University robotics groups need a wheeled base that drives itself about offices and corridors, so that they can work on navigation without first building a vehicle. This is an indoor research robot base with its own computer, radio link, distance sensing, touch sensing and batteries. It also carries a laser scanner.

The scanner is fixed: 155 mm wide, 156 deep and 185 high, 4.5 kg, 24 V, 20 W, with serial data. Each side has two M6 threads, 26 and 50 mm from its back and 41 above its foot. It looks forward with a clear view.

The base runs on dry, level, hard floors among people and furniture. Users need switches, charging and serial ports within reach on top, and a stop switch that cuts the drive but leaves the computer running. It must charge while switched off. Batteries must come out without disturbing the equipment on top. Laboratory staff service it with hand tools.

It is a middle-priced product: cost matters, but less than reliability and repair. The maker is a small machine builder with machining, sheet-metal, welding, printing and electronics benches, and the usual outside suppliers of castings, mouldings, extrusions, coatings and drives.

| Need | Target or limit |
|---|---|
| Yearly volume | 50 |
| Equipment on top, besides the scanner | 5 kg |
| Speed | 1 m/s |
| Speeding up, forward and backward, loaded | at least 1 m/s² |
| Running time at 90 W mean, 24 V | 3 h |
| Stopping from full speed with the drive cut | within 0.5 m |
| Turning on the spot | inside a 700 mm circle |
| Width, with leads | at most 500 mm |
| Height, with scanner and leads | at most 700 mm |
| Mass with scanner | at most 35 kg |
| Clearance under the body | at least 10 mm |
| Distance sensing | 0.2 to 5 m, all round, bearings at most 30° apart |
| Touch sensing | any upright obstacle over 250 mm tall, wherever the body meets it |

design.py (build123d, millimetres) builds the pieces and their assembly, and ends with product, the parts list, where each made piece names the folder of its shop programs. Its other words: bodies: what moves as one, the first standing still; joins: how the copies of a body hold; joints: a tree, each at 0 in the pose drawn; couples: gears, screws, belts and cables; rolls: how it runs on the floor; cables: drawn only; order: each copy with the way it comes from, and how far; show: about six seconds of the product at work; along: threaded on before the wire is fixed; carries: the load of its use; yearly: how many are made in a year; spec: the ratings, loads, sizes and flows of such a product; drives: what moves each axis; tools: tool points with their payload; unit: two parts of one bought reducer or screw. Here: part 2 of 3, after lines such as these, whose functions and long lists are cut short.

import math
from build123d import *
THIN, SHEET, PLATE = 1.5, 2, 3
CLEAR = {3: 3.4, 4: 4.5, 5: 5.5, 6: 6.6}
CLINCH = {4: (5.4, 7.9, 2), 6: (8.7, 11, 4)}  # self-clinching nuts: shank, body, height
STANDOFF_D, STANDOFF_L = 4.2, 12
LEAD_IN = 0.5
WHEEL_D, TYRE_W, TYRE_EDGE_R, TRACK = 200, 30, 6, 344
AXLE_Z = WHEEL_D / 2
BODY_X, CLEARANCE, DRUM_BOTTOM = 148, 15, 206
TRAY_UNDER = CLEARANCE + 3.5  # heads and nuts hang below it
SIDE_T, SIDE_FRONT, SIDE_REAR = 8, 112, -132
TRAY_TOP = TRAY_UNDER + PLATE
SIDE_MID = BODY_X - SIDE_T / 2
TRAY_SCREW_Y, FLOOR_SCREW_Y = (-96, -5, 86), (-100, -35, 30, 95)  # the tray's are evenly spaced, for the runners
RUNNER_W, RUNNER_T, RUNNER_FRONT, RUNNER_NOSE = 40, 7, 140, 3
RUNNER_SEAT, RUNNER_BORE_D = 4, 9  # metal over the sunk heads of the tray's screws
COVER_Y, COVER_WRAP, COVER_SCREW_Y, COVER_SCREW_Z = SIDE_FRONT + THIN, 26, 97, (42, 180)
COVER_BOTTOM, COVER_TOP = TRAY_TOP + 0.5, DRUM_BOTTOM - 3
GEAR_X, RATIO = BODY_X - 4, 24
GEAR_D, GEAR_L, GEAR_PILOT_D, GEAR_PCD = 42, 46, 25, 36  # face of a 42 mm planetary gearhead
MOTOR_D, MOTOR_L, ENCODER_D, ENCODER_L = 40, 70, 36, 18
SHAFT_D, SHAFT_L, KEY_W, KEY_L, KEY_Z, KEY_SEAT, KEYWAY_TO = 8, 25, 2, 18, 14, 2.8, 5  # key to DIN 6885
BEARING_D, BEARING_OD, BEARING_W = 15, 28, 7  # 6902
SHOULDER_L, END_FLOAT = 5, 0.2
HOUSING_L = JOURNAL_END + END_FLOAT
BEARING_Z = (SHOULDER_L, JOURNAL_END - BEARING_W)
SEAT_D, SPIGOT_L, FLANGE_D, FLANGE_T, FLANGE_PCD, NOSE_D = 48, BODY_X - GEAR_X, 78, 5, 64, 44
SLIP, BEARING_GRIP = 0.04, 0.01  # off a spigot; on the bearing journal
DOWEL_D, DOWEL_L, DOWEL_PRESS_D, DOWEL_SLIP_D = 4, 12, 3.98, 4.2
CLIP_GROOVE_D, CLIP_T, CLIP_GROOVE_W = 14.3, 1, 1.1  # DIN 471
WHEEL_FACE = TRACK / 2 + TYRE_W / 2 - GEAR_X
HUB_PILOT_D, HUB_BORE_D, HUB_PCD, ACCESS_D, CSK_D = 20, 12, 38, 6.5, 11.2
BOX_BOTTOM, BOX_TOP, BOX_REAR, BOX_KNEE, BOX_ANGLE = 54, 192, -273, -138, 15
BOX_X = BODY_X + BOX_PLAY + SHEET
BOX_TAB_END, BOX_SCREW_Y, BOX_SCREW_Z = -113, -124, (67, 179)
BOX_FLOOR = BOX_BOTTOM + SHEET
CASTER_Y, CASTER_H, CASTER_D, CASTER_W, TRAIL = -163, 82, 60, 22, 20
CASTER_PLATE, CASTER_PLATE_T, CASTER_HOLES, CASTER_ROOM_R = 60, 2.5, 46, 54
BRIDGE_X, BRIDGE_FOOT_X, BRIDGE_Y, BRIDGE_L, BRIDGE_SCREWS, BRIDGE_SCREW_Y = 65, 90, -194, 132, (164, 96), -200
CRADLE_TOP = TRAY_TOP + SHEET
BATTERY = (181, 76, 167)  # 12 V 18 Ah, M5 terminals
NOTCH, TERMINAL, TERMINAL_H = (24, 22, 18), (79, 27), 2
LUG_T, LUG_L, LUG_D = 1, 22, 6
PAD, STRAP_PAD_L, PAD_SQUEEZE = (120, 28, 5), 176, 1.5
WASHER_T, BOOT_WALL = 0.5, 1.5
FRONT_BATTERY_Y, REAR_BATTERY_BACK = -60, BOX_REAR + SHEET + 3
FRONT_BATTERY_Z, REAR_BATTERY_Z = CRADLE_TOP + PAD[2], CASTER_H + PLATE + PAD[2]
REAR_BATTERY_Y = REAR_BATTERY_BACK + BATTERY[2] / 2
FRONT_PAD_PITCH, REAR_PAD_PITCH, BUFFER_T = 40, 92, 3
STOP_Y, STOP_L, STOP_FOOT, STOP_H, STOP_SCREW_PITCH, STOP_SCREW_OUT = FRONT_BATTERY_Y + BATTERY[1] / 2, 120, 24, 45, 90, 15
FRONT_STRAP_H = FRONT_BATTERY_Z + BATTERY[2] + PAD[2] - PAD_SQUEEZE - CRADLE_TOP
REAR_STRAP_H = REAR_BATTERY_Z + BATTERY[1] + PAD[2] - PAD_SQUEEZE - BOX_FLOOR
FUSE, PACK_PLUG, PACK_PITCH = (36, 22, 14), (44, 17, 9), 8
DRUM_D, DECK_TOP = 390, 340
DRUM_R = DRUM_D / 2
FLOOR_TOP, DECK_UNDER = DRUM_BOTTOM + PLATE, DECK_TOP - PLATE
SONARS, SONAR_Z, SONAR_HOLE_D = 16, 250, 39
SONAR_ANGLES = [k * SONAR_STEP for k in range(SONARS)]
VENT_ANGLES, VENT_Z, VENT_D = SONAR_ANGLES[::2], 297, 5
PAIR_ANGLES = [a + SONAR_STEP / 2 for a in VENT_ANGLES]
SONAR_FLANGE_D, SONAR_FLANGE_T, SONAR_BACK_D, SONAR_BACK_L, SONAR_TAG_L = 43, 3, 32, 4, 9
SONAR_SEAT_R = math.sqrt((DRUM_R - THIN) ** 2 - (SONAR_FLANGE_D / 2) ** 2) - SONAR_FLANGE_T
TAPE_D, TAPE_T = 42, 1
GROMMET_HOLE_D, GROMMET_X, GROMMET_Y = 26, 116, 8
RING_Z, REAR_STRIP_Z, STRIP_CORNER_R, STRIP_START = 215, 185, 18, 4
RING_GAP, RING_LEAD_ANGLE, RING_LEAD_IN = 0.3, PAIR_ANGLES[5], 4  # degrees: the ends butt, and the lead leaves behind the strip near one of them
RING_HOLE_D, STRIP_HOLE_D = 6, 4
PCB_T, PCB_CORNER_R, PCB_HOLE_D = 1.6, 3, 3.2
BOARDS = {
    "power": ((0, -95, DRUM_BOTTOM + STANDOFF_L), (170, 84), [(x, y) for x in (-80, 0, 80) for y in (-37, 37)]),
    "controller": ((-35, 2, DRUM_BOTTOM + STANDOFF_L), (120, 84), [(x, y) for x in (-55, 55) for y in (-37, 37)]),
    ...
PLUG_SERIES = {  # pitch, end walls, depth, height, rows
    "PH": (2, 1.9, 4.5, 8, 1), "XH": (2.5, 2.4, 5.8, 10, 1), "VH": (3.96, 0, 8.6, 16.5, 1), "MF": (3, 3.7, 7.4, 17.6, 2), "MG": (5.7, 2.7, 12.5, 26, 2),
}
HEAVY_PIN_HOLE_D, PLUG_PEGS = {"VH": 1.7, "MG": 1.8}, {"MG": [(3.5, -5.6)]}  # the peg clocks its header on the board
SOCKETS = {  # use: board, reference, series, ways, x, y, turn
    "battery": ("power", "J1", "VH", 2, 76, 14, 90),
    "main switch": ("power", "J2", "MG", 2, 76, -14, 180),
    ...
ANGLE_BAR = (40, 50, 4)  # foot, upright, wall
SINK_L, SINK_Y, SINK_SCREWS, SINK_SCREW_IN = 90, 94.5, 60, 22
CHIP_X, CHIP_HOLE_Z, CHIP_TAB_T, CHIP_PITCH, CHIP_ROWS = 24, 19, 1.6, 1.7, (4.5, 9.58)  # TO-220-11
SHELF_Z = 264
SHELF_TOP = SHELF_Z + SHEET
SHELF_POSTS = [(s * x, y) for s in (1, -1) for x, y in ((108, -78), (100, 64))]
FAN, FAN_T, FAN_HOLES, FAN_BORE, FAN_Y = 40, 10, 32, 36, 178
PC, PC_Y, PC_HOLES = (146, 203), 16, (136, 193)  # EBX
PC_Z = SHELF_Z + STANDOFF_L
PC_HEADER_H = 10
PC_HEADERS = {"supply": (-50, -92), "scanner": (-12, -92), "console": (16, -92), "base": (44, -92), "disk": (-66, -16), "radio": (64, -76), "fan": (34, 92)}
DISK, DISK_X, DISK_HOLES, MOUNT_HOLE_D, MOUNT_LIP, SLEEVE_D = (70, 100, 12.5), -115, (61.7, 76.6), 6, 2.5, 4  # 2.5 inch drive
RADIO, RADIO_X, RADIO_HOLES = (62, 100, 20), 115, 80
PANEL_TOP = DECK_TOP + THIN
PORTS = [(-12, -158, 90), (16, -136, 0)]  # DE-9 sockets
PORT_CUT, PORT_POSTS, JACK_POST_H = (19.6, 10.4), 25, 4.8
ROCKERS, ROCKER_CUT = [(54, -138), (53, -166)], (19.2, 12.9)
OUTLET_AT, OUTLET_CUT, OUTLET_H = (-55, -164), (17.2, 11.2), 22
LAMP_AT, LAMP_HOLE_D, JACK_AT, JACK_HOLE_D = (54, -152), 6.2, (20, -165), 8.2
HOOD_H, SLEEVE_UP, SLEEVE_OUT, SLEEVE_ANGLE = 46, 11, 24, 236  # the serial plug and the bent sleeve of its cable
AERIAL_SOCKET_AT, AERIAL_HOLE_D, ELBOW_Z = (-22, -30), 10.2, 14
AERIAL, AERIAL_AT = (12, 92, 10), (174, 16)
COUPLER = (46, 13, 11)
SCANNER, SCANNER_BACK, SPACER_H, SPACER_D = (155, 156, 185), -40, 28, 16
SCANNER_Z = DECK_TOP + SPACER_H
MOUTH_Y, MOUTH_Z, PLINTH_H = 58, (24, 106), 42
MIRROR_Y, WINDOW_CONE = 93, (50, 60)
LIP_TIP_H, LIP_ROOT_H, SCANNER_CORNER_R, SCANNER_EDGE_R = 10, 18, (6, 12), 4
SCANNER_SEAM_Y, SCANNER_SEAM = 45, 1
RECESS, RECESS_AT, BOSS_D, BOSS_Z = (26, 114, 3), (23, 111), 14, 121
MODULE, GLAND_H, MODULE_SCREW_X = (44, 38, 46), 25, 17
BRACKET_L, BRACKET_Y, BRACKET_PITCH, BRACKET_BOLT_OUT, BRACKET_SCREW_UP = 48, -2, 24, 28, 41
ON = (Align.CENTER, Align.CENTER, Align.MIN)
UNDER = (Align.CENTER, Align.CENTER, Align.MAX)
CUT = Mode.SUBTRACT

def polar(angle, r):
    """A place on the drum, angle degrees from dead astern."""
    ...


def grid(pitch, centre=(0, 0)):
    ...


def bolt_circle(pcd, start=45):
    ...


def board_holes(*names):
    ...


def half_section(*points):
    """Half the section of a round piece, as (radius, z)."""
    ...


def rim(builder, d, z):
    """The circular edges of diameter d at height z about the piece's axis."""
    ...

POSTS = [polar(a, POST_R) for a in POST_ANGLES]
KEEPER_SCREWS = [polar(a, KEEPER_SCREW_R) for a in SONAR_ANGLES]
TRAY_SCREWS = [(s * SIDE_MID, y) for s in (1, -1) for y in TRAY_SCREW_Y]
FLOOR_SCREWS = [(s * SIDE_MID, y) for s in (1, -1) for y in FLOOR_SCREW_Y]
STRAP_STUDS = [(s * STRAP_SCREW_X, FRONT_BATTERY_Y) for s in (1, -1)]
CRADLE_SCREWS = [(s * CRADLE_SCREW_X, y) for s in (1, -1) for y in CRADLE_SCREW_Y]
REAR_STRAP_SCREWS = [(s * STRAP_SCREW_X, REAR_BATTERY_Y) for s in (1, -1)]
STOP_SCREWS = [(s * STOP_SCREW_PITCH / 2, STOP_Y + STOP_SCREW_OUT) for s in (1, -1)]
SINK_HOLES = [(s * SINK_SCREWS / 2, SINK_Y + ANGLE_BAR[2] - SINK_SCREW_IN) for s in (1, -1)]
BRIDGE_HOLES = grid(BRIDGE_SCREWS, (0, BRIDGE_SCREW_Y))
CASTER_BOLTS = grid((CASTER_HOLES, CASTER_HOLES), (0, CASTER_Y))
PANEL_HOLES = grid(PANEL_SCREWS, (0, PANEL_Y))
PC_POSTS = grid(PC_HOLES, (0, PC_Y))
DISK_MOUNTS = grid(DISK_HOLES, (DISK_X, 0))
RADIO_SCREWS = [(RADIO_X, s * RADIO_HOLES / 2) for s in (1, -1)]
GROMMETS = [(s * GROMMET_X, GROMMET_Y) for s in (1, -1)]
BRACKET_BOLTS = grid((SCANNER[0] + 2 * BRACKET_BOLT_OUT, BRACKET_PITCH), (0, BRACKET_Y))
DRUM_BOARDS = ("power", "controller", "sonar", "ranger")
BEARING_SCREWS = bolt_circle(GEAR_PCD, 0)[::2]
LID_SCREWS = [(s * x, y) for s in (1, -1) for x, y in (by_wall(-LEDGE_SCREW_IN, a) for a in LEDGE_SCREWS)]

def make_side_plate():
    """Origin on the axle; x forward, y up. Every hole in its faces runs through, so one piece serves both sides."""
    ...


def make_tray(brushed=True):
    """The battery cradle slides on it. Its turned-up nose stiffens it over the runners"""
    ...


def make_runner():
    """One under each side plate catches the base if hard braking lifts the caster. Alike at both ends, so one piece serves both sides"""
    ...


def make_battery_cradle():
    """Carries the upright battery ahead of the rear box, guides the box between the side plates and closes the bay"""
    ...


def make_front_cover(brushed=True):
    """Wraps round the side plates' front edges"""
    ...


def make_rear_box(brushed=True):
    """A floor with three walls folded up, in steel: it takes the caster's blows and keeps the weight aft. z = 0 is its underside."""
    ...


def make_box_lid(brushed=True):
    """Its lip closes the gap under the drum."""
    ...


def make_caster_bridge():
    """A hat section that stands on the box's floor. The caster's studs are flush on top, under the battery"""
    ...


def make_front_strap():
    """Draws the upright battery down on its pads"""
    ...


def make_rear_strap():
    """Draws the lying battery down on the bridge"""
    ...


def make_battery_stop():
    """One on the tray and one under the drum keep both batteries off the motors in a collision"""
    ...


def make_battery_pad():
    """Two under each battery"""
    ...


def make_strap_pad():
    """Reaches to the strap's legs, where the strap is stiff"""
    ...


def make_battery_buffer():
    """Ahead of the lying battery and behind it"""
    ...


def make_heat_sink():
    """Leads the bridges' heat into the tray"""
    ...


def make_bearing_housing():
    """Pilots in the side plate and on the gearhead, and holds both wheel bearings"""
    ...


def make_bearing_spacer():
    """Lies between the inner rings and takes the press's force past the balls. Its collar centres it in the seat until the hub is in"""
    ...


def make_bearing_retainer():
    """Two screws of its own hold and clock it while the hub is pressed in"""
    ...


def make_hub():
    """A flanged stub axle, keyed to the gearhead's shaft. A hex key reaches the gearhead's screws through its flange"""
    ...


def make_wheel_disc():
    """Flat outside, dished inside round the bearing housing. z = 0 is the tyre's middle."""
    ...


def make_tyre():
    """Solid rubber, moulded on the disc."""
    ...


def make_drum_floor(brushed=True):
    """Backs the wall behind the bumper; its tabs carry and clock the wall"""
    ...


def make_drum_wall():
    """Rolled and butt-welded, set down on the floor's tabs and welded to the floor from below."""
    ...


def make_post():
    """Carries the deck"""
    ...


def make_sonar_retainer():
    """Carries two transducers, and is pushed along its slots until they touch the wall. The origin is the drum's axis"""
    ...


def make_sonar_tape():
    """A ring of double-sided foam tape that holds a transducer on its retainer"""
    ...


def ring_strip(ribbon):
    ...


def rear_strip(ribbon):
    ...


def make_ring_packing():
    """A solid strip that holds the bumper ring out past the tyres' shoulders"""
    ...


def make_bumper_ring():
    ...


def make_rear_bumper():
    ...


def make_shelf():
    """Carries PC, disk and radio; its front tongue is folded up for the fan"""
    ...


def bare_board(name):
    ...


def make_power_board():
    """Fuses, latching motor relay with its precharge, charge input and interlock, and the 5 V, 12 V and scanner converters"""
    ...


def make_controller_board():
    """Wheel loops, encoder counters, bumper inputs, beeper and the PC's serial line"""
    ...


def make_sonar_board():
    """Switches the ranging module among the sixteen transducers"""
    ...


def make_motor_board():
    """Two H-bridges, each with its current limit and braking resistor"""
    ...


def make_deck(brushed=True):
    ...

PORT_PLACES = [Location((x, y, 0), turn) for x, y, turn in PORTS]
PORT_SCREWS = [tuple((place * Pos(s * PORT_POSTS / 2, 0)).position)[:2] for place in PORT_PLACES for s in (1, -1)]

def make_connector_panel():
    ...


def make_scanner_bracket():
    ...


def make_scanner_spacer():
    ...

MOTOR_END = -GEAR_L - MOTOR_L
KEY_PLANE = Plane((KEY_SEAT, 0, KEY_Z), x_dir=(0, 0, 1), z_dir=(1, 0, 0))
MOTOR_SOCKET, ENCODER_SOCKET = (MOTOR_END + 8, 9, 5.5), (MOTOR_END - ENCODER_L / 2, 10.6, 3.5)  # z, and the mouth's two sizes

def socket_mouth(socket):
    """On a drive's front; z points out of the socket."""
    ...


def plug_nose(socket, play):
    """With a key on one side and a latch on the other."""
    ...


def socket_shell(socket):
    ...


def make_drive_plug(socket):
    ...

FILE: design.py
def make_gearhead():
    with BuildPart() as case:
        Cylinder(GEAR_D / 2, GEAR_L, align=UNDER)
        Cylinder((GEAR_PILOT_D - SLIP) / 2, 2, align=ON)
        chamfer(rim(case, GEAR_PILOT_D - SLIP, 2) + rim(case, GEAR_D, 0), 0.3)
        with Locations((0, 0, -14)):  # room of the planet stages
            Cylinder(17, 26, align=UNDER, mode=CUT)
        Hole((SHAFT_D + 0.1) / 2)
        with Locations(*bolt_circle(GEAR_PCD)):
            Hole(3 / 2, 9)
    return case.part


def make_gearhead_output():
    with BuildPart() as output:
        with Locations((0, 0, -14.2)):
            Cylinder(16, 14, align=UNDER)  # planet carrier
            Cylinder((SHAFT_D - 0.02) / 2, SHAFT_L + 14.2, align=ON)
        with Locations((0, 0, -19.8)):
            Cylinder(4.6, 10, align=UNDER, mode=CUT)  # room of the sun pinion
        chamfer(rim(output, SHAFT_D - 0.02, SHAFT_L), LEAD_IN)
        with BuildSketch(KEY_PLANE):
            SlotOverall(KEY_L, KEY_W)
        extrude(amount=KEY_W, mode=CUT)
    return output.part


def make_key():
    with BuildPart() as key:
        with BuildSketch(KEY_PLANE):
            SlotOverall(KEY_L, KEY_W)
        extrude(amount=KEY_W)
    return key.part


def make_motor_stator():
    with BuildPart() as can:
        with Locations((0, 0, -GEAR_L)):
            Cylinder(MOTOR_D / 2, MOTOR_L, align=UNDER)
        with Locations((0, 0, -GEAR_L - 5)):
            Cylinder(14, MOTOR_L - 10, align=UNDER, mode=CUT)
        with Locations(socket_mouth(MOTOR_SOCKET)):
            add(socket_shell(MOTOR_SOCKET))
            add(plug_nose(MOTOR_SOCKET, 0), mode=CUT)
        Hole(5.1 / 2)
    return can.part


def make_motor_rotor():
    """Sun pinion, armature, commutator and the encoder's disc on one shaft."""
    with BuildPart() as rotor:
        for d, top, length in ((5, -29, GEAR_L + MOTOR_L - 19), (9, -20, 19.8), (27, -GEAR_L - 5.2, 46), (14, -GEAR_L - 51, 13.8), (26, MOTOR_END - 7, 1)):
            with Locations((0, 0, top)):
                Cylinder(d / 2, length, align=UNDER)
    return rotor.part


def make_encoder():
    with BuildPart() as cap:
        with Locations((0, 0, MOTOR_END)):
            Cylinder(ENCODER_D / 2, ENCODER_L, align=UNDER)
        with Locations(socket_mouth(ENCODER_SOCKET)):
            add(socket_shell(ENCODER_SOCKET))
            add(plug_nose(ENCODER_SOCKET, 0), mode=CUT)
        with Locations((0, 0, MOTOR_END)):
            Cylinder(ENCODER_D / 2 - 3, ENCODER_L - 3, align=UNDER, mode=CUT)
    return cap.part


def make_bearing_inner_ring():
    with BuildPart() as ring:
        Cylinder(19.2 / 2, BEARING_W, align=ON)
        Hole(BEARING_D / 2)
    return ring.part


def make_bearing_outer_ring():
    """With its seals, which lie 0.3 below the faces."""
    with BuildPart() as ring:
        Cylinder(BEARING_OD / 2, BEARING_W, align=ON)
        Hole(19.26 / 2)
        with Locations((0, 0, 0), (0, 0, BEARING_W)):
            Cylinder(23.8 / 2, 0.6, mode=CUT)
    return ring.part


def make_circlip():
    with BuildPart() as clip:
        with BuildSketch():
            with Locations((0.4, 0)):
                Circle(9)
            Circle(CLIP_GROOVE_D / 2, mode=CUT)
            Rectangle(12, 2.5, align=(Align.MAX, Align.CENTER), mode=CUT)
        extrude(amount=-CLIP_T)
    return clip.part


def make_dowel():
    with BuildPart() as pin:
        Cylinder(DOWEL_D / 2, DOWEL_L, align=ON)
        chamfer(pin.edges().filter_by(GeomType.CIRCLE), 0.3)
    return pin.part


# ================================================================ Bought: caster

CASTER_AXLE = (0, -TRAIL, CASTER_D / 2 - CASTER_H)


def make_caster_plate():
    with BuildPart() as plate:
        with BuildSketch():
            RectangleRounded(CASTER_PLATE, CASTER_PLATE, 6)
            with Locations(*grid((CASTER_HOLES, CASTER_HOLES))):
                Circle(CLEAR[6] / 2, mode=CUT)
        extrude(amount=-CASTER_PLATE_T)
        revolve(half_section((0, -19), (12, -19), (12, -16.1), (5, -16.1), (5, -8), (21, -8), (21, -1), (0, -1)), Axis.Z)  # races and king pin
    return plate.part


def make_caster_fork():
    _, y, z = CASTER_AXLE
    with BuildPart() as fork:
        with Locations((0, 0, -8.1)):
            Cylinder(22, 7.9, align=UNDER)
        with BuildSketch(Plane.YZ.offset(CASTER_W / 2 + 1), Plane.YZ.offset(-CASTER_W / 2 - 3.5)):
            Polygon((-15, -15), (y - 9, z + 12), (y - 9, z), (y + 8, z - 4), (15, -22), (15, -15), align=None)
            with Locations((y, z)):
                Circle(9)
        extrude(amount=2.5)
        with Locations(CASTER_AXLE):
            Cylinder(4, CASTER_W + 12, rotation=(0, 90, 0))
        with Locations((0, 0, -8)):
            Hole(5.05, 9)
    return fork.part


def make_caster_wheel():
    with BuildPart() as wheel:
        Cylinder(CASTER_D / 2, CASTER_W)
        fillet(wheel.edges().filter_by(GeomType.CIRCLE), 8)
        Cylinder(8, CASTER_W + 1.6)
        Hole(4.05)
    return wheel.part


# ================================================================ Bought: supply and electronics

TERMINAL_Z = BATTERY[2] - NOTCH[2] + TERMINAL_H


def make_battery():
    with BuildPart() as battery:
        Box(*BATTERY, align=ON)
        fillet(battery.edges().filter_by(Axis.Z), 3)
        with Locations(*[(s * (BATTERY[0] - NOTCH[0]) / 2, (BATTERY[1] - NOTCH[1]) / 2, BATTERY[2]) for s in (1, -1)]):
            Box(*NOTCH, align=UNDER, mode=CUT)
        with Locations(*[(s * TERMINAL[0], TERMINAL[1], TERMINAL_Z) for s in (1, -1)]):
            Cylinder(6, TERMINAL_H, align=UNDER)
            Hole(5 / 2, 9)
    return battery.part


def make_ring_terminal():
    with BuildPart() as lug:
        with BuildSketch():
            Circle(5.5)
            Rectangle(LUG_L / 2 + 2, 4, align=(Align.MIN, Align.CENTER))
            Circle(5.3 / 2, mode=CUT)
        extrude(amount=LUG_T)
        with Locations(Plane((LUG_L, 0, LUG_D / 2 - 0.3), z_dir=(1, 0, 0))):
            Cylinder(LUG_D / 2, LUG_L / 2, align=UNDER)
    return lug.part


def make_terminal_boot():
    """Grips the screw's head, and covers lug and barrel down to the battery's case"""
    head_d, head_h, _ = HEADS["ISO4762"][5]
    top, along = TERMINAL_H + LUG_T + WASHER_T + head_h, (Align.MIN, Align.CENTER, Align.MIN)
    with BuildPart() as boot:
        with Locations((0, 0, -TERMINAL_H)):
            Cylinder(6.5 + BOOT_WALL, top + BOOT_WALL, align=ON)
            Box(LUG_L + BOOT_WALL + 0.5, LUG_D + 2 * BOOT_WALL + 0.5, top + BOOT_WALL, align=along)
            Cylinder(6.5, top - head_h + 0.5, align=ON, mode=CUT)
            Cylinder((head_d - 0.2) / 2, top, align=ON, mode=CUT)
            Box(2 * LUG_L, LUG_D - 1.5, top - head_h + 0.5, align=along, mode=CUT)
        with Locations((LUG_L / 2 - 0.5, 0, -TERMINAL_H)):
            Box(LUG_L / 2 + 1, LUG_D + 0.5, top - 0.5, align=along, mode=CUT)
            Box(LUG_L, 3.2, top - 1.5, align=along, mode=CUT)  # way of the lead
    return boot.part


def make_battery_plug():
    """A mated, keyed two-pole pair; the batteries' half has shrouded sockets"""
    length, width, height = PACK_PLUG
    with BuildPart() as pair:
        Box(length, width - 2, height - 2)
        Box(length / 2, width, height)
        with Locations((0, PACK_PITCH / 2, height / 2)):
            Box(length / 2, 3, 2)  # key and latch
    return pair.part


def make_fuse_holder():
    """Lies in the lead, with a cap over the fuse"""
    length, height, thickness = FUSE
    with BuildPart() as holder:
        Box(length - 10, height, thickness)
        fillet(holder.edges().filter_by(Axis.Y), 3)
        Cylinder(4, length, rotation=(0, 90, 0))
    return holder.part


def make_transducer():
    """Electrostatic, gold foil behind a mesh. z = 0 is the flange's back."""
    with BuildPart() as sonar:
        Cylinder(SONAR_FLANGE_D / 2, SONAR_FLANGE_T, align=ON)
        Cylinder(38 / 2, SONAR_FLANGE_T + 2, align=ON)
        with Locations((0, 0, SONAR_FLANGE_T + 2)):
            Hole(35 / 2, 0.4)
        Cylinder(SONAR_BACK_D / 2, SONAR_BACK_L, align=UNDER)
        Box(7, 3, SONAR_TAG_L, align=UNDER)
    return sonar.part


def make_ring_ribbon():
    return ring_strip(True)


def make_rear_ribbon():
    return rear_strip(True)


def make_plug(series, ways):
    """A keyed board header with its crimp housing in it"""
    pitch, ends, depth, height, rows = PLUG_SERIES[series]
    length = pitch * ways / rows + ends
    with BuildPart() as plug:
        Box(length, depth, 0.7 * height, align=ON)
        Box(length - 1.4, depth - 1.6, height, align=ON)
        with Locations((0, depth / 2 - 0.8, 0.7 * height)):
            Box(pitch, 1.2, 0.25 * height, align=ON)  # key and latch
        if series in HEAVY_PIN_HOLE_D:
            with GridLocations(pitch, pitch, ways // rows, rows):
                Box(1.14, 1.14, 3.7, align=UNDER)
    return plug.part


def make_bridge_chip():
    """TO-220-11. The origin is on the board, under the tab's back"""
    with BuildPart() as chip:
        back = (Align.CENTER, Align.MAX, Align.MIN)
        with Locations((0, 0, 4.5)):
            Box(20, CHIP_TAB_T, 17.5, align=back)
            Box(20, 4.5, 10.5, align=back)
        with Locations(*[(CHIP_PITCH * k, -CHIP_ROWS[k % 2], 0) for k in range(-5, 6)]):
            Box(0.9, 0.5, 5, align=ON)
        with Locations(*[(CHIP_PITCH * k, -4, 4.5) for k in range(-5, 6, 2)]):
            Box(0.9, CHIP_ROWS[1] - 4, 0.5, align=back)
        with Locations(Plane((0, 0, CHIP_HOLE_Z), z_dir=(0, 1, 0))):
            Hole(3.7 / 2)
    return chip.part


RANGER_PLUG = (0, 15, 10)


def make_ranging_module():
    with BuildPart() as module:
        add(bare_board("ranger"))
        for x, y, size in ((-12, -6, (7, 20, 4)), (-1, -6, (7, 22, 4)), (14, -8, (13, 13, 11)), (15, 5, (9, 9, 9)), (*RANGER_PLUG[:2], (22, 6, RANGER_PLUG[2]))):
            with Locations((x, y, PCB_T)):
                Box(*size, align=ON)
    return module.part


def make_pc():
    with BuildPart() as pc:
        Box(*PC, PCB_T, align=ON)
        with Locations(*grid(PC_HOLES)):
            Hole(PCB_HOLE_D / 2)
        with Locations((0, 0, PCB_T)):
            with Locations((0, 55)):  # processor and its cooler
                Box(52, 52, 9, align=ON)
                with GridLocations(6.25, 0, 9, 1):
                    Box(2, 52, 26, align=ON)
            for x, y, size in ((-48, 40, (8, 90, 22)), (8, -52, (82, 8, 11)), (-15, -12, (30, 30, 3)), (30, -12, (28, 28, 3))):  # memory, PC/104, chips
                with Locations((x, y)):
                    Box(*size, align=ON)
            for use, at in PC_HEADERS.items():
                with Locations(at):
                    Box(*{"disk": (6, 50), "radio": (14, 16), "fan": (8, 6)}.get(use, (20, 9)), PC_HEADER_H, align=ON)
    return pc.part


def make_disk():
    with BuildPart() as disk:
        Box(*DISK, align=ON)
        fillet(disk.edges().filter_by(Axis.Z), 2)
        with Locations(*grid(DISK_HOLES)):
            Hole(3 / 2, 4.5)
    return disk.part


def make_radio():
    with BuildPart() as radio:
        Box(*RADIO, align=ON)
        fillet(radio.edges().filter_by(Axis.Z), 4)
        with Locations((0, RADIO_HOLES / 2), (0, -RADIO_HOLES / 2)):
            Hole(3 / 2, 8)
    return radio.part


def make_fan():
    with BuildPart() as fan:
        with BuildSketch():
            RectangleRounded(FAN, FAN, 3)
            Circle(FAN_BORE / 2, mode=CUT)
            Circle(9)
            with Locations(*grid((FAN_HOLES, FAN_HOLES))):
                Circle(CLEAR[3] / 2, mode=CUT)
        extrude(amount=FAN_T)
        with PolarLocations(13.5, 3):
            Box(11, 2, 1.5, align=ON)  # struts
        with PolarLocations(12.7, 7):
            with Locations((0, 0, 5.5)):
                Box(8.6, 8, 0.8, rotation=(40, 0, 0))  # blades
    return fan.part


def grommet(hole, sheet, bore, lip, over):
    with BuildPart() as ring:
        with Locations((0, 0, sheet / 2)):
            Cylinder(hole / 2 + over, sheet + 2 * lip)
        fillet(ring.edges().filter_by(GeomType.CIRCLE), 1)
        with BuildSketch():
            Circle(hole)
            Circle(hole / 2, mode=CUT)
        extrude(amount=sheet, mode=CUT)
        Hole(bore / 2)
    return ring.part


def make_grommet():
    return grommet(GROMMET_HOLE_D, PLATE, 20, 2.5, 1.5)


def make_wall_grommet():
    """Round the bumper ring's lead; pushed in from inside, it ends flush under the strip. z = 0 is the flange's face"""
    with BuildPart() as bush:
        Cylinder(RING_HOLE_D / 2 + 1.5, 1.5, align=ON)
        Cylinder(RING_HOLE_D / 2 + 0.1, THIN, align=UNDER)
        Hole(3.5 / 2)
    return bush.part


def make_disk_mount():
    return grommet(MOUNT_HOLE_D, SHEET, SLEEVE_D, MOUNT_LIP, 1.5)


def make_mount_sleeve():
    """Takes the screw's pull; its flange squeezes the grommet by 0.5. z = 0 is the flange's face"""
    with BuildPart() as sleeve:
        Cylinder(SLEEVE_D / 2, SHEET + 2 * MOUNT_LIP, align=ON)
        Cylinder(SLEEVE_D, 0.5, align=ON)
        Hole(3.1 / 2)
    return sleeve.part


# ================================================================ Bought: deck fittings; z = 0 is the face that they sit on

def make_serial_socket():
    with BuildPart() as socket:
        with BuildSketch():
            RectangleRounded(31, 12.5, 1)
        extrude(amount=-1)
        with BuildSketch():
            RectangleRounded(16.4, 8, 2.5)
        extrude(amount=6.2)
        Box(18, 10, 10, align=UNDER)
        with Locations((PORT_POSTS / 2, 0), (-PORT_POSTS / 2, 0)):
            Cylinder(2.7, 5, align=UNDER)
            Hole(3 / 2)
    return socket.part


def make_jack_post():
    with BuildPart() as post:
        with BuildSketch():
            RegularPolygon(5 / 2, 6, major_radius=False, rotation=30)
        extrude(amount=JACK_POST_H)
        Cylinder(3 / 2, 6, align=UNDER)
        with Locations((0, 0, JACK_POST_H)):
            Hole(3 / 2, 4)
    return post.part


HOOD_EAR = 5
SLEEVE_PATH = [(0, 0, HOOD_H - 1), (0, 0, HOOD_H + SLEEVE_UP), (*polar(SLEEVE_ANGLE - PORTS[0][2], SLEEVE_OUT), HOOD_H + SLEEVE_UP - 3)]


def make_serial_plug():
    with BuildPart() as hood:
        with Locations((0, 0, JACK_POST_H)):
            Box(31, 17, HOOD_EAR, align=ON)
            Box(18, 19, HOOD_H - JACK_POST_H, align=ON)
        chamfer(hood.edges().group_by(Axis.Z)[-1], 3)
        with BuildLine() as path:
            FilletPolyline(*SLEEVE_PATH, radius=8)
        with BuildSketch(Plane.XY.offset(HOOD_H - 1)) as sleeve:
            Circle(3.5)
        sweep(sleeve.sketch, path.line)
        with Locations((0, 0, 0.5)):
            Box(17.8, 9.4, JACK_POST_H, align=ON)
        Box(16.6, 8.2, 4.9, align=ON, mode=CUT)
        with Locations((PORT_POSTS / 2, 0), (-PORT_POSTS / 2, 0)):
            Hole(CLEAR[3] / 2)
    return hood.part


def barbs(width):
    """Spring catches on both ends of a snap-in body, just under the panel."""
    with BuildSketch(Plane.XZ) as section:
        Polygon((-width / 2, -THIN - 5), (width / 2, -THIN - 5), (width / 2 + 0.5, -THIN), (-width / 2 - 0.5, -THIN), align=None)
    return section.sketch


SWITCH_DEPTH, OUTLET_DEPTH, LAMP_DEPTH, JACK_DEPTH, PORT_DEPTH, AERIAL_DEPTH = 17, 14, 14, 13, 10 + THIN, 14


def make_rocker_switch():
    with BuildPart() as switch:
        Box(21, 15, 2, align=ON)
        with BuildSketch(Plane.XZ):
            Polygon((-8.3, 1), (8.3, 1), (8.3, 5), (0, 3.4), (-8.3, 3), align=None)
        extrude(amount=5, both=True)
        Box(ROCKER_CUT[0] - 0.2, ROCKER_CUT[1] - 0.2, 11, align=UNDER)
        Box(7.8, 4.8, SWITCH_DEPTH, align=UNDER)
        extrude(barbs(ROCKER_CUT[0] - 0.2), amount=3, both=True)
    return switch.part


def make_outlet():
    """The scanner's 24 V outlet, with its plug in it."""
    with BuildPart() as outlet:
        Box(23, 15, 10, align=ON)
        Box(20, 12, OUTLET_H, align=ON)
        Box(OUTLET_CUT[0] - 0.2, OUTLET_CUT[1] - 0.2, OUTLET_DEPTH, align=UNDER)
        extrude(barbs(OUTLET_CUT[0] - 0.2), amount=3, both=True)
    return outlet.part


def make_lamp():
    with BuildPart() as lamp:
        revolve(half_section((0, -LAMP_DEPTH), (3, -LAMP_DEPTH), (3, -6), (3.45, -THIN), (3, -THIN), (3, 0), (4, 0), (4, 1.5), (2.5, 2), (1.5, 4), (0, 4.5)), Axis.Z)
    return lamp.part


def make_charge_inlet():
    with BuildPart() as jack:
        Cylinder(5, 2, align=ON)
        Cylinder(4, 8, align=UNDER)
        Cylinder(6.5 / 2, JACK_DEPTH, align=UNDER)
        Hole(5.6 / 2, 7)
    return jack.part


def make_aerial_socket():
    with BuildPart() as socket:
        Cylinder(7, ELBOW_Z + 6, align=ON)
        with Locations(Plane((0, 0, ELBOW_Z), z_dir=(1, 0, 0))):
            Cylinder(4, 18, align=ON)
        Cylinder(5, 10, align=UNDER)
        Cylinder(3, AERIAL_DEPTH, align=UNDER)
    return socket.part


def make_aerial():
    with BuildPart() as aerial:
        Box(*AERIAL, align=ON)
        fillet(aerial.edges().group_by(Axis.Z)[-1], 3)
    return aerial.part


def make_coupler():
    """A mated pair of two-pole wire connectors."""
    length, width, height = COUPLER
    with BuildPart() as pair:
        Box(length, width - 3, height - 2)
        with Locations((length / 8, 0)):
            Box(length / 2, width, height)
    return pair.part


# ================================================================ Bought: laser scanner; the origin is under the middle of its back

def make_scanner():
    width, depth, height = SCANNER
    with BuildPart() as scanner:
        with BuildSketch() as plan:
            Rectangle(width, depth, align=(Align.CENTER, Align.MIN))
            for end, radius in zip((0, -1), SCANNER_CORNER_R):
                fillet(plan.vertices().group_by(Axis.Y)[end], radius)
        extrude(amount=height)
        fillet(scanner.edges().group_by(Axis.Z)[-1], SCANNER_EDGE_R)
        with BuildSketch(Plane.YZ) as cuts:  # the mouth with its tapered lip, and the step of the back
            throat = (MOUTH_Y + 3, LIP_ROOT_H)
            Polygon((depth, LIP_TIP_H), (depth, MOUTH_Z[1]), (MOUTH_Y, MOUTH_Z[1]), (MOUTH_Y, MOUTH_Z[0]), (throat[0], MOUTH_Z[0]), throat, align=None)
            fillet(cuts.vertices().sort_by_distance((*throat, 0))[0], 5)
            Polygon((0, PLINTH_H), (2, PLINTH_H + 2), (2, height), (0, height), align=None)
        extrude(amount=width, both=True, mode=CUT)
        with Locations((0, MIRROR_Y, 0)):  # seat of the window
            Cylinder(WINDOW_CONE[0] + 1, MOUTH_Z[0], align=ON)
        with BuildSketch(Plane.XZ.offset(-SCANNER_SEAM_Y)):  # seam between hood and back
            with Locations((0, ANGLE_BAR[1] + 2)):
                Rectangle(2 * width, height, align=(Align.CENTER, Align.MIN))
            RectangleRounded(width - 2 * SCANNER_SEAM, height - SCANNER_SEAM, SCANNER_EDGE_R - SCANNER_SEAM, align=(Align.CENTER, Align.MIN), mode=CUT)
        extrude(amount=SCANNER_SEAM, mode=CUT)
        with Locations((0, 0, height)):  # seat of the two plug modules
            Box(2 * MODULE[0] + 1, MODULE[1] + 2, MODULE[2], align=(Align.CENTER, Align.MIN, Align.MAX), mode=CUT)
        with BuildSketch(Plane.YZ.offset(width / 2), Plane.YZ.offset(RECESS[2] - width / 2)):  # a recess in each side, round a spare mounting boss
            with Locations(RECESS_AT):
                RectangleRounded(*RECESS[:2], 4)
            with Locations((RECESS_AT[0], BOSS_Z)):
                Circle(BOSS_D / 2, mode=CUT)
                Circle(6 / 2)
        extrude(amount=-RECESS[2], mode=CUT)
        with Locations(*[Plane(at, z_dir=(at[0], 0, 0)) for at in SCANNER_HOLES]):
            Hole(6 / 2, 10)
        with Locations((0, MIRROR_Y, MOUTH_Z[0])):  # mirror motor
            Hole(18.1, 16)
    return scanner.part


SCANNER_HOLES = [(x, y, BRACKET_SCREW_UP) for x, y in grid((SCANNER[0], BRACKET_PITCH), (0, BRACKET_Y - SCANNER_BACK))]


def make_scanner_window():
    rise = MOUTH_Z[1] - MOUTH_Z[0]
    with BuildPart() as window:
        with Locations((0, MIRROR_Y, MOUTH_Z[0])):
            Cone(*WINDOW_CONE, rise, align=ON)
            Cone(WINDOW_CONE[0] - 3, WINDOW_CONE[1] - 3, rise, align=ON, mode=CUT)
        split(bisect_by=Plane((0, MOUTH_Y + 1, 0), z_dir=(0, 1, 0)))
        with Locations((0, MOUTH_Y, MOUTH_Z[0])):
            Box(SCANNER[0] - 4, 3, rise, align=(Align.CENTER, Align.MIN, Align.MIN))
    return window.part


def make_scanner_mirror():
    with BuildPart() as mirror_drum:
        with Locations((0, MIRROR_Y, MOUTH_Z[0] + 2)):
            Cylinder(26, 70, align=ON)
            Cylinder(18, 17.9, align=UNDER)
        split(bisect_by=Plane((0, MIRROR_Y, 63), z_dir=(0, -1, -1)))
    return mirror_drum.part


def make_scanner_plug():
    with BuildPart() as module:
        Box(*MODULE, align=UNDER)
        with BuildSketch():
            RegularPolygon(10, 6, major_radius=False)
        extrude(amount=5)
        revolve(half_section((0, 0), (9, 0), (9, 15), (5, GLAND_H), (0, GLAND_H)), Axis.Z)
        with Locations((MODULE_SCREW_X, 0), (-MODULE_SCREW_X, 0)):  # heads of its captive screws
            add(make_screw("ISO4762", 3, 6))
    return module.part


# ================================================================ Bought: fasteners

HEADS = {"ISO4762": {3: (5.5, 3, 2.5), 4: (7, 4, 3), 5: (8.5, 5, 4), 6: (10, 6, 5)},  # across, high, key
         "ISO7380": {3: (5.7, 1.65, 2), 4: (7.6, 2.2, 2.5), 5: (9.5, 2.75, 3)},
         "ISO10642": {5: (CSK_D, 3.1, 3)},
         "ISO4017": {6: (10, 4, 0)}}


def make_screw(standard, d, length):
    across, high, key = HEADS[standard][d]
    with BuildPart() as screw:
        Cylinder(d / 2, length, align=UNDER)
        chamfer(screw.edges().group_by(Axis.Z)[0], 0.12 * d)
        if standard == "ISO4762":
            Cylinder(across / 2, high, align=ON)
        elif standard == "ISO7380":
            revolve(half_section((0, 0), (across / 2, 0), (across / 2, 0.15 * high), (0.38 * across, 0.7 * high), (0.24 * across, high), (0, high)), Axis.Z)
        elif standard == "ISO10642":
            Cone(d / 2, across / 2, high, align=UNDER)
        else:
            with BuildSketch():
                RegularPolygon(across / 2, 6, major_radius=False)
            extrude(amount=high)
        if key:
            with BuildSketch(Plane.XY.offset(0 if standard == "ISO10642" else high)):
                RegularPolygon(key / 2, 6, major_radius=False)
            extrude(amount=-0.55 * high, mode=CUT)
    return screw.part


def make_nut(d, flats, high):
    with BuildPart() as nut:
        with BuildSketch():
            RegularPolygon(flats / 2, 6, major_radius=False)
            Circle(d / 2, mode=CUT)
        extrude(amount=high)
    return nut.part


LOCK_NUTS = {3: (5.5, 2.4, 4), 4: (7, 3.2, 5), 6: (10, 5.2, 7)}  # flats, height of the hexagon, height
STUDS = {"Strap stud": (4, 12), "Caster stud": (6, 15)}


def make_lock_nut(d):
    flats, hexagon, high = LOCK_NUTS[d]
    with BuildPart() as nut:
        add(make_nut(d, flats, hexagon))
        Cylinder(0.94 * flats / 2, high, align=ON)
        Hole(d / 2)
    return nut.part


def make_stud(d, length):
    """Self-clinching; its head is flush with the sheet at z = 0."""
    with BuildPart() as stud:
        Cylinder(d / 2, length, align=ON)
        chamfer(stud.edges().group_by(Axis.Z)[-1], 0.1 * d)
    return stud.part


def make_wave_washer():
    with BuildPart() as washer:
        Cylinder(10 / 2, WASHER_T, align=ON)
        Hole(5.3 / 2)
    return washer.part


def make_clinch_nut(d):
    shank, body, high = CLINCH[d]
    with BuildPart() as nut:
        Cylinder(body / 2, high, align=ON)
        Cylinder(shank / 2, 0.9, align=UNDER)
        Hole(d / 2)
    return nut.part


def make_standoff():
    with BuildPart() as standoff:
        Cylinder(STANDOFF_D / 2, STANDOFF_L, align=ON)
        Hole(3 / 2)
    return standoff.part


SHELF_POST_L = SHELF_Z - FLOOR_TOP


def make_shelf_post():
    with BuildPart() as post:
        with BuildSketch():
            RegularPolygon(4, 6, major_radius=False)
        extrude(amount=SHELF_POST_L)
        with Locations((0, 0, 0), (0, 0, SHELF_POST_L)):
            Hole(4 / 2, 10)
    return post.part


def make_hub_cap():
    with BuildPart() as cap:
        Cylinder(HUB_BORE_D / 2 + 2, 1, align=ON)
        Cylinder(HUB_BORE_D / 2 - 0.2, 6, align=UNDER)
        with Locations((0, 0, -2), (0, 0, -3.5), (0, 0, -5)):  # ribs
            Cylinder(HUB_BORE_D / 2 + 0.15, 0.5)
        with Locations((0, 0, -6)):
            Hole(HUB_BORE_D / 2 - 1, 6)
    return cap.part


# ================================================================ Places

def facing(at, way, x_dir=None):
    return Location(Plane(at, x_dir=x_dir, z_dir=way))


def upright(points, z):
    return [Pos(x, y, z) for x, y in points]


def hanging(points, z):
    return [Pos(x, y, z) * Rot(180, 0, 0) for x, y in points]


SIDES = (1, -1)  # right, left
DRIVES = [Pos(s * GEAR_X, 0, AXLE_Z) * Rot(0, s * 90, 0) for s in SIDES]
CASTER_AT = Pos(0, CASTER_Y, CASTER_H)
BATTERIES = [Pos(0, FRONT_BATTERY_Y, FRONT_BATTERY_Z), facing((0, REAR_BATTERY_BACK, REAR_BATTERY_Z + BATTERY[1] / 2), (0, 1, 0), (-1, 0, 0))]
LUGS = [b * Pos(s * TERMINAL[0], TERMINAL[1], TERMINAL_Z) * Rot(0, 0, 90 - 90 * s) for b in BATTERIES for s in SIDES]  # plus and minus of each
PADS = [*[Pos(0, FRONT_BATTERY_Y + s * FRONT_PAD_PITCH / 2, CRADLE_TOP) for s in SIDES], *[Location((s * REAR_PAD_PITCH / 2, BRIDGE_Y, CASTER_H + PLATE), 90) for s in SIDES]]
STRAP_PADS = [Pos(0, FRONT_BATTERY_Y, CRADLE_TOP + FRONT_STRAP_H - PAD[2]), Pos(0, REAR_BATTERY_Y, BOX_FLOOR + REAR_STRAP_H - PAD[2])]
BUFFERS = [facing((0, y, REAR_BATTERY_Z + up), (0, 1, 0), (1, 0, 0)) for y, up in ((REAR_BATTERY_BACK + BATTERY[2], BATTERY[1] / 2), (BOX_REAR + SHEET, BATTERY[1] - PAD[1] / 2))]
# Fuses and plugs hang in the leads beside the upright battery; the plugs' loops let the drawer come out 130 before they are parted
LEAD_X, PLUG_Y, LOOP_Z = 114, -95, 62
FUSES = [facing((s * LEAD_X, y, (lug * Pos(0, 0, LUG_D / 2)).position.Z), (1, 0, 0), (0, -s, 0)) for s, y, lug in ((1, -64, LUGS[0]), (-1, -83, LUGS[2]))]  # x points away from the battery's plus
PACK_PLUG_AT = facing((LEAD_X + PACK_PITCH / 2, PLUG_Y, 118), (0, 1, 0), (0, 0, 1))
BUMPER_PLUG = facing((-LEAD_X - 16, PLUG_Y + 9, 108), (1, 0, 0), (0, 0, 1))
SONAR_PLACES = [Rot(0, 0, a) * Pos(0, -SONAR_SEAT_R, SONAR_Z) * Rot(90, 0, 0) for a in SONAR_ANGLES]
SCANNER_AT = Pos(0, SCANNER_BACK, SCANNER_Z)
MODULES = [SCANNER_AT * Pos(s * (MODULE[0] + 0.5) / 2, MODULE[1] / 2 + 2, SCANNER[2]) for s in SIDES]
CHIPS = [Pos(s * CHIP_X, SINK_Y, BOARDS["motor"][0][2] + PCB_T) for s in SIDES]
FAN_PLACE = facing((0, FAN_Y, VENT_Z), (0, 1, 0), (1, 0, 0))


def socket_place(use):
    board, _, _, _, x, y, turn = SOCKETS[use]
    return Pos(BOARDS[board][0]) * Location((x, y, PCB_T), turn)


def sockets_of(series, ways):
    return [use for use, socket in SOCKETS.items() if socket[2:4] == (series, ways)]


def plugs(series, ways):
    plug = make_plug(series, ways)
    return [socket_place(use) * plug for use in sockets_of(series, ways)]


def each(piece, places):
    return [place * piece for place in places]

SCREWS = {  # standard, thread, length
    "Tray screw": ("ISO7380", 4, 16), "Floor screw": ("ISO7380", 4, 12), "Post screw": ("ISO7380", 4, 12), "Deck screw": ("ISO7380", 4, 12),
    "Cover screw": ("ISO7380", 4, 8), "Box screw": ("ISO7380", 5, 10), "Cradle screw": ("ISO7380", 4, 8), "Lid screw": ("ISO7380", 4, 6), "Bridge screw": ("ISO4762", 4, 8),
    "Stop screw": ("ISO4762", 4, 8), "Rear strap screw": ("ISO4762", 4, 6), "Terminal screw": ("ISO4762", 5, 8),
    "Bearing screw": ("ISO7380", 3, 6), "Gearhead screw": ("ISO4762", 3, 35), "Cartridge screw": ("ISO4762", 5, 12), "Wheel screw": ("ISO10642", 5, 10),
    "Sink screw": ("ISO7380", 4, 8), "Chip screw": ("ISO4762", 3, 6), "Board screw": ("ISO7380", 3, 6), "Retainer screw": ("ISO7380", 3, 5),
    "Shelf screw": ("ISO7380", 4, 10), "PC screw": ("ISO7380", 3, 6), "Disk screw": ("ISO7380", 3, 10), "Radio screw": ("ISO7380", 3, 8), "Fan screw": ("ISO7380", 3, 16),
    "Panel screw": ("ISO7380", 3, 5), "Plug screw": ("ISO4762", 3, 8), "Bracket bolt": ("ISO4017", 6, 40), "Scanner screw": ("ISO4017", 6, 12),
}


def screws(name, places):
    return each(make_screw(*SCREWS[name]), places)


if __name__ == "__main__":
    assembly = Compound(children=[
        # Lower body
        Pos(0, 0, TRAY_UNDER) * make_tray(),  # Tray-1
        *each(make_clinch_nut(4), hanging(STOP_SCREWS, TRAY_UNDER)),  # Tray nut
        *each(make_side_plate(), [facing((x, 0, AXLE_Z), (1, 0, 0), (0, 1, 0)) for x in (BODY_X - SIDE_T, -BODY_X)]),  # Side plate
        *each(make_runner(), [Location((s * SIDE_MID, TRAY_SCREW_Y[1], TRAY_UNDER - RUNNER_T), 90 - 90 * s) for s in SIDES]),  # Runner
        *screws("Tray screw", hanging(TRAY_SCREWS, TRAY_UNDER - RUNNER_SEAT)),  # Tray screw
        Pos(0, 0, COVER_BOTTOM) * make_front_cover(),  # Front cover-1
        *screws("Cover screw", [facing((s * (BODY_X + THIN), COVER_SCREW_Y, z), (s, 0, 0)) for s in SIDES for z in COVER_SCREW_Z]),  # Cover screw
        # Wheel drives, right and left
        *each(make_gearhead(), DRIVES),  # Gearhead
        *each(make_gearhead_output(), DRIVES),  # Gearhead output
        *each(make_motor_stator(), DRIVES),  # Motor stator
        *each(make_motor_rotor(), DRIVES),  # Motor rotor
        *each(make_encoder(), DRIVES),  # Encoder
        *each(make_drive_plug(MOTOR_SOCKET), [d * socket_mouth(MOTOR_SOCKET) for d in DRIVES]),  # Motor plug
        *each(make_drive_plug(ENCODER_SOCKET), [d * socket_mouth(ENCODER_SOCKET) for d in DRIVES]),  # Encoder plug
        *each(make_key(), DRIVES),  # Key
        *each(make_bearing_housing(), DRIVES),  # Bearing housing
        *each(make_bearing_inner_ring(), [d * Pos(0, 0, z) for d in DRIVES for z in BEARING_Z]),  # Bearing inner ring
        *each(make_bearing_outer_ring(), [d * Pos(0, 0, z) for d in DRIVES for z in BEARING_Z]),  # Bearing outer ring
        *each(make_bearing_spacer(), [d * Pos(0, 0, SHOULDER_L + BEARING_W) for d in DRIVES]),  # Bearing spacer
        *each(make_bearing_retainer(), [d * Pos(0, 0, HOUSING_L) for d in DRIVES]),  # Bearing retainer
        *each(make_circlip(), [d * Pos(0, 0, SHOULDER_L) for d in DRIVES]),  # Circlip
        *each(make_hub(), DRIVES),  # Hub
        *each(make_hub_cap(), [d * Pos(0, 0, WHEEL_FACE) for d in DRIVES]),  # Hub cap
        *each(make_wheel_disc(), [d * Pos(0, 0, WHEEL_FACE - TYRE_W / 2) for d in DRIVES]),  # Wheel disc
        *each(make_tyre(), [d * Pos(0, 0, WHEEL_FACE - TYRE_W / 2) for d in DRIVES]),  # Tyre
        *each(make_dowel(), [d * Pos(0, FLANGE_PCD / 2, SPIGOT_L - SIDE_T) for d in DRIVES]),  # Dowel
        *screws("Bearing screw", [d * p for d in DRIVES for p in upright(BEARING_SCREWS, HOUSING_L + SHEET)]),  # Bearing screw
        *screws("Gearhead screw", [d * p for d in DRIVES for p in upright(bolt_circle(GEAR_PCD), HOUSING_L + SHEET)]),  # Gearhead screw
        *screws("Cartridge screw", [d * p for d in DRIVES for p in upright(bolt_circle(FLANGE_PCD), SPIGOT_L + FLANGE_T)]),  # Cartridge screw
        *screws("Wheel screw", [d * p for d in DRIVES for p in upright(bolt_circle(HUB_PCD, 0), WHEEL_FACE)]),  # Wheel screw
        # Rear box and caster
        Pos(0, 0, BOX_BOTTOM) * make_rear_box(),  # Rear box-1
        *each(make_clinch_nut(4), [*hanging(BRIDGE_HOLES + REAR_STRAP_SCREWS, BOX_BOTTOM), *hanging(LID_SCREWS, BOX_TOP - SHEET), *upright(CRADLE_SCREWS, BOX_FLOOR)]),  # Box nut
        *screws("Box screw", [facing((s * BOX_X, BOX_SCREW_Y, z), (s, 0, 0)) for s in SIDES for z in BOX_SCREW_Z]),  # Box screw
        Pos(0, 0, BOX_TOP) * make_box_lid(),  # Box lid-1
        *screws("Lid screw", upright(LID_SCREWS, BOX_TOP + THIN)),  # Lid screw
        Pos(0, 0, BOX_FLOOR) * make_caster_bridge(),  # Caster bridge-1
        *each(make_stud(*STUDS["Caster stud"]), hanging(CASTER_BOLTS, CASTER_H + PLATE)),  # Caster stud
        *screws("Bridge screw", upright(BRIDGE_HOLES, BOX_FLOOR + PLATE)),  # Bridge screw
        CASTER_AT * make_caster_plate(),  # Caster plate-1
        CASTER_AT * make_caster_fork(),  # Caster fork-1
        CASTER_AT * Pos(CASTER_AXLE) * Rot(0, 90, 0) * make_caster_wheel(),  # Caster wheel-1
        *each(make_lock_nut(6), hanging(CASTER_BOLTS, CASTER_H - CASTER_PLATE_T)),  # Caster nut
        Pos(0, 0, REAR_STRIP_Z) * make_rear_bumper(),  # Rear bumper-1
        Pos(0, 0, REAR_STRIP_Z) * make_rear_ribbon(),  # Rear ribbon-1
        BUMPER_PLUG * make_coupler(),  # Bumper plug-1
        # Batteries
        Pos(0, 0, TRAY_TOP) * make_battery_cradle(),  # Battery cradle-1
        *screws("Cradle screw", hanging(CRADLE_SCREWS, BOX_BOTTOM - SHEET)),  # Cradle screw
        *each(make_battery(), BATTERIES),  # Battery
        *each(make_battery_pad(), PADS),  # Battery pad
        *each(make_strap_pad(), STRAP_PADS),  # Strap pad
        *each(make_battery_buffer(), BUFFERS),  # Battery buffer
        *each(make_battery_stop(), [Pos(0, STOP_Y, TRAY_TOP), Pos(0, STOP_Y, DRUM_BOTTOM) * Rot(0, 180, 0)]),  # Battery stop
        *screws("Stop screw", upright(STOP_SCREWS, TRAY_TOP + SHEET) + hanging(STOP_SCREWS, DRUM_BOTTOM - SHEET)),  # Stop screw
        Pos(0, FRONT_BATTERY_Y, CRADLE_TOP) * make_front_strap(),  # Front strap-1
        Pos(0, REAR_BATTERY_Y, BOX_FLOOR) * make_rear_strap(),  # Rear strap-1
        *each(make_stud(*STUDS["Strap stud"]), upright(STRAP_STUDS, TRAY_TOP)),  # Strap stud
        *each(make_lock_nut(4), upright(STRAP_STUDS, CRADLE_TOP + THIN)),  # Strap nut
        *screws("Rear strap screw", upright(REAR_STRAP_SCREWS, BOX_FLOOR + THIN)),  # Rear strap screw
        *each(make_ring_terminal(), LUGS),  # Ring terminal
        *each(make_wave_washer(), [lug * Pos(0, 0, LUG_T) for lug in LUGS]),  # Terminal washer
        *screws("Terminal screw", [lug * Pos(0, 0, LUG_T + WASHER_T) for lug in LUGS]),  # Terminal screw
        *each(make_terminal_boot(), LUGS),  # Terminal boot
        *each(make_fuse_holder(), FUSES),  # Fuse holder
        PACK_PLUG_AT * make_battery_plug(),  # Battery plug-1
        # Drum
        Pos(0, 0, DRUM_BOTTOM) * make_drum_floor(),  # Drum floor-1
        *screws("Floor screw", upright(FLOOR_SCREWS, FLOOR_TOP)),  # Floor screw
        *each(make_clinch_nut(4), upright(STOP_SCREWS, FLOOR_TOP)),  # Floor nut
        *each(make_grommet(), upright(GROMMETS, DRUM_BOTTOM)),  # Grommet
        *each(make_post(), upright(POSTS, FLOOR_TOP)),  # Post
        *screws("Post screw", hanging(POSTS, DRUM_BOTTOM)),  # Post screw
        Pos(0, 0, DRUM_BOTTOM) * make_drum_wall(),  # Drum wall-1
        *each(make_transducer(), SONAR_PLACES),  # Transducer
        *each(make_sonar_tape(), [p * Pos(0, 0, -TAPE_T) for p in SONAR_PLACES]),  # Sonar tape
        *each(make_sonar_retainer(), [Location((0, 0, FLOOR_TOP), a) for a in PAIR_ANGLES]),  # Sonar retainer
        *screws("Retainer screw", upright(KEEPER_SCREWS, FLOOR_TOP + THIN)),  # Retainer screw
        facing((*polar(RING_LEAD_ANGLE, DRUM_R - THIN), RING_Z), (*polar(RING_LEAD_ANGLE, -1), 0)) * make_wall_grommet(),  # Wall grommet-1
        Pos(0, 0, RING_Z) * make_ring_packing(),  # Ring packing-1
        Pos(0, 0, RING_Z) * make_bumper_ring(),  # Bumper ring-1
        Pos(0, 0, RING_Z) * make_ring_ribbon(),  # Ring ribbon-1
        # Boards
        *each(make_standoff(), upright(board_holes("motor"), TRAY_UNDER) + upright(board_holes(*DRUM_BOARDS), DRUM_BOTTOM) + upright(PC_POSTS, SHELF_Z)),  # Standoff
        Pos(BOARDS["motor"][0]) * make_motor_board(),  # Motor board-1
        Pos(BOARDS["power"][0]) * make_power_board(),  # Power board-1
        Pos(BOARDS["controller"][0]) * make_controller_board(),  # Controller board-1
        Pos(BOARDS["sonar"][0]) * make_sonar_board(),  # Sonar board-1
        Pos(BOARDS["ranger"][0]) * make_ranging_module(),  # Ranging module-1
        *screws("Board screw", [p for n in ("motor", *DRUM_BOARDS) for p in upright(board_holes(n), BOARDS[n][0][2] + PCB_T)]),  # Board screw
        *each(make_bridge_chip(), CHIPS),  # Bridge chip
        Location((0, SINK_Y + ANGLE_BAR[2], TRAY_TOP), 180) * make_heat_sink(),  # Heat sink-1
        *screws("Sink screw", hanging(SINK_HOLES, TRAY_UNDER)),  # Sink screw
        *screws("Chip screw", [chip * Pos(0, -CHIP_TAB_T, CHIP_HOLE_Z) * Rot(90, 0, 0) for chip in CHIPS]),  # Chip screw
        *plugs("VH", 2),  # Plug VH2
        *plugs("VH", 3),  # Plug VH3
        *plugs("VH", 4),  # Plug VH4
        *plugs("PH", 2),  # Plug PH2
        *plugs("PH", 4),  # Plug PH4
        *plugs("XH", 2),  # Plug XH2
        *plugs("XH", 3),  # Plug XH3
        *plugs("XH", 4),  # Plug XH4
        *plugs("XH", 5),  # Plug XH5
        *plugs("XH", 6),  # Plug XH6
        *plugs("XH", 8),  # Plug XH8
        *plugs("XH", 10),  # Plug XH10
        *plugs("MF", 2),  # Plug MF2
        *plugs("MF", 8),  # Plug MF8
        *plugs("MF", 16),  # Plug MF16
        *plugs("MG", 2),  # Plug MG2
        # Shelf
        *each(make_shelf_post(), upright(SHELF_POSTS, FLOOR_TOP)),  # Shelf post
        *screws("Shelf screw", hanging(SHELF_POSTS, DRUM_BOTTOM) + upright(SHELF_POSTS, SHELF_TOP)),  # Shelf screw
        Pos(0, 0, SHELF_Z) * make_shelf(),  # Shelf-1
        Pos(0, PC_Y, PC_Z) * make_pc(),  # PC-1
        *screws("PC screw", upright(PC_POSTS, PC_Z + PCB_T)),  # PC screw
        *each(make_disk_mount(), upright(DISK_MOUNTS, SHELF_Z)),  # Disk mount
        *each(make_mount_sleeve(), upright(DISK_MOUNTS, SHELF_Z - MOUNT_LIP)),  # Mount sleeve
        Pos(DISK_X, 0, SHELF_TOP + MOUNT_LIP) * make_disk(),  # Disk-1
        *screws("Disk screw", hanging(DISK_MOUNTS, SHELF_Z - MOUNT_LIP)),  # Disk screw
        Pos(RADIO_X, 0, SHELF_TOP) * make_radio(),  # Radio-1
        *screws("Radio screw", hanging(RADIO_SCREWS, SHELF_Z)),  # Radio screw
        FAN_PLACE * make_fan(),  # Fan-1
        *screws("Fan screw", [FAN_PLACE * p for p in upright(grid((FAN_HOLES, FAN_HOLES)), FAN_T)]),  # Fan screw
        *each(make_lock_nut(3), [FAN_PLACE * p for p in hanging(grid((FAN_HOLES, FAN_HOLES)), -SHEET)]),  # Fan nut
        # Deck
        Pos(0, 0, DECK_UNDER) * make_deck(),  # Deck-1
        *screws("Deck screw", upright(POSTS, DECK_TOP)),  # Deck screw
        Pos(0, 0, DECK_TOP) * make_connector_panel(),  # Connector panel-1
        *screws("Panel screw", upright(PANEL_HOLES, PANEL_TOP)),  # Panel screw
        *each(make_serial_socket(), [Pos(0, 0, DECK_TOP) * p for p in PORT_PLACES]),  # Serial socket
        *each(make_jack_post(), [Pos(0, 0, PANEL_TOP) * p * Pos(s * PORT_POSTS / 2, 0) for p in PORT_PLACES for s in SIDES]),  # Jack post
        Pos(0, 0, PANEL_TOP) * PORT_PLACES[0] * make_serial_plug(),  # Serial plug-1
        *screws("Plug screw", upright(PORT_SCREWS[:2], PANEL_TOP + JACK_POST_H + HOOD_EAR)),  # Plug screw
        Pos(*ROCKERS[0], PANEL_TOP) * make_rocker_switch(),  # Main switch-1
        Pos(*ROCKERS[1], PANEL_TOP) * make_rocker_switch(),  # Stop switch-1
        Pos(*LAMP_AT, PANEL_TOP) * make_lamp(),  # Lamp-1
        Pos(*OUTLET_AT, PANEL_TOP) * make_outlet(),  # Outlet-1
        Pos(*JACK_AT, PANEL_TOP) * make_charge_inlet(),  # Charge inlet-1
        *each(make_nut(8, 13, 4), hanging([JACK_AT], DECK_TOP)),  # Inlet nut
        Pos(*AERIAL_SOCKET_AT, DECK_TOP) * make_aerial_socket(),  # Aerial socket-1
        *each(make_nut(10, 16, 5), hanging([AERIAL_SOCKET_AT], DECK_UNDER)),  # Aerial nut
        Pos(*AERIAL_AT, DECK_TOP) * make_aerial(),  # Aerial-1
        # Scanner
        *each(make_clinch_nut(6), hanging(BRACKET_BOLTS, DECK_UNDER)),  # Deck nut
        *each(make_scanner_spacer(), upright(BRACKET_BOLTS, DECK_TOP)),  # Scanner spacer
        *each(make_scanner_bracket(), [Location((s * SCANNER[0] / 2, BRACKET_Y, SCANNER_Z), -90 * s) for s in SIDES]),  # Scanner bracket
        *screws("Bracket bolt", upright(BRACKET_BOLTS, SCANNER_Z + ANGLE_BAR[2])),  # Bracket bolt
        *screws("Scanner screw", [SCANNER_AT * facing(at, (at[0], 0, 0)) * Pos(0, 0, ANGLE_BAR[2]) for at in SCANNER_HOLES]),  # Scanner screw
        SCANNER_AT * make_scanner(),  # Scanner-1
        SCANNER_AT * make_scanner_window(),  # Scanner window-1
        SCANNER_AT * make_scanner_mirror(),  # Scanner mirror-1
        *each(make_scanner_plug(), MODULES),  # Scanner plug
    ])


# ================================================================ Cables

def lead(d, finish, *corners, radius=5):
    """A cable along straight runs whose corners are rounded to radius times its diameter, or as far as the runs allow."""
    points = [Vector(c) for c in corners]
    runs = [b - a for a, b in zip(points, points[1:])]
    ways = [r.normalized() for r in runs]
    slopes = [0, *[math.tan(math.radians(a.get_angle(b)) / 2) for a, b in zip(ways, ways[1:])], 0]
    room = [r.length / max(slopes[k] + slopes[k + 1], 1e-6) for k, r in enumerate(runs)]
    through = [(points[0], ways[0])]
    for k in range(1, len(runs)):
        cut = slopes[k] * min(radius * d, room[k - 1], room[k])
        through += [(points[k] - ways[k - 1] * cut, ways[k - 1]), (points[k] + ways[k] * cut, ways[k])]
    through.append((points[-1], ways[-1]))
    kept = [t for t, after in zip(through, through[1:]) if (t[0] - after[0]).length > 0.5] + through[-1:]
    return {"d": d, "finish": finish, "through": [["base", [round(v, 2) for v in p], [round(v, 3) for v in w]] for p, w in kept]}


def point(place, x=0, y=0, z=0):
    return (place * Pos(x, y, z)).position


def out_of(use, z, along=0):
    """Up from a board's plug to the height z. A two-way plug of two rows has its poles one behind the other."""
    series, ways = SOCKETS[use][2:4]
    *_, height, rows = PLUG_SERIES[series]
    top = point(socket_place(use), *((0, -along) if ways == rows else (along, 0)), height)
    return top, Vector(top.X, top.Y, z)


def into(use, z, along=0):
    return out_of(use, z, along)[::-1]


def into_pc(use, z):
    x, y = PC_HEADERS[use]
    return (x, PC_Y + y, z), (x, PC_Y + y, PC_Z + PCB_T + PC_HEADER_H)


def into_panel(at, depth, z, along=0):
    return (at[0] + along, at[1], z), (at[0] + along, at[1], PANEL_TOP - depth)
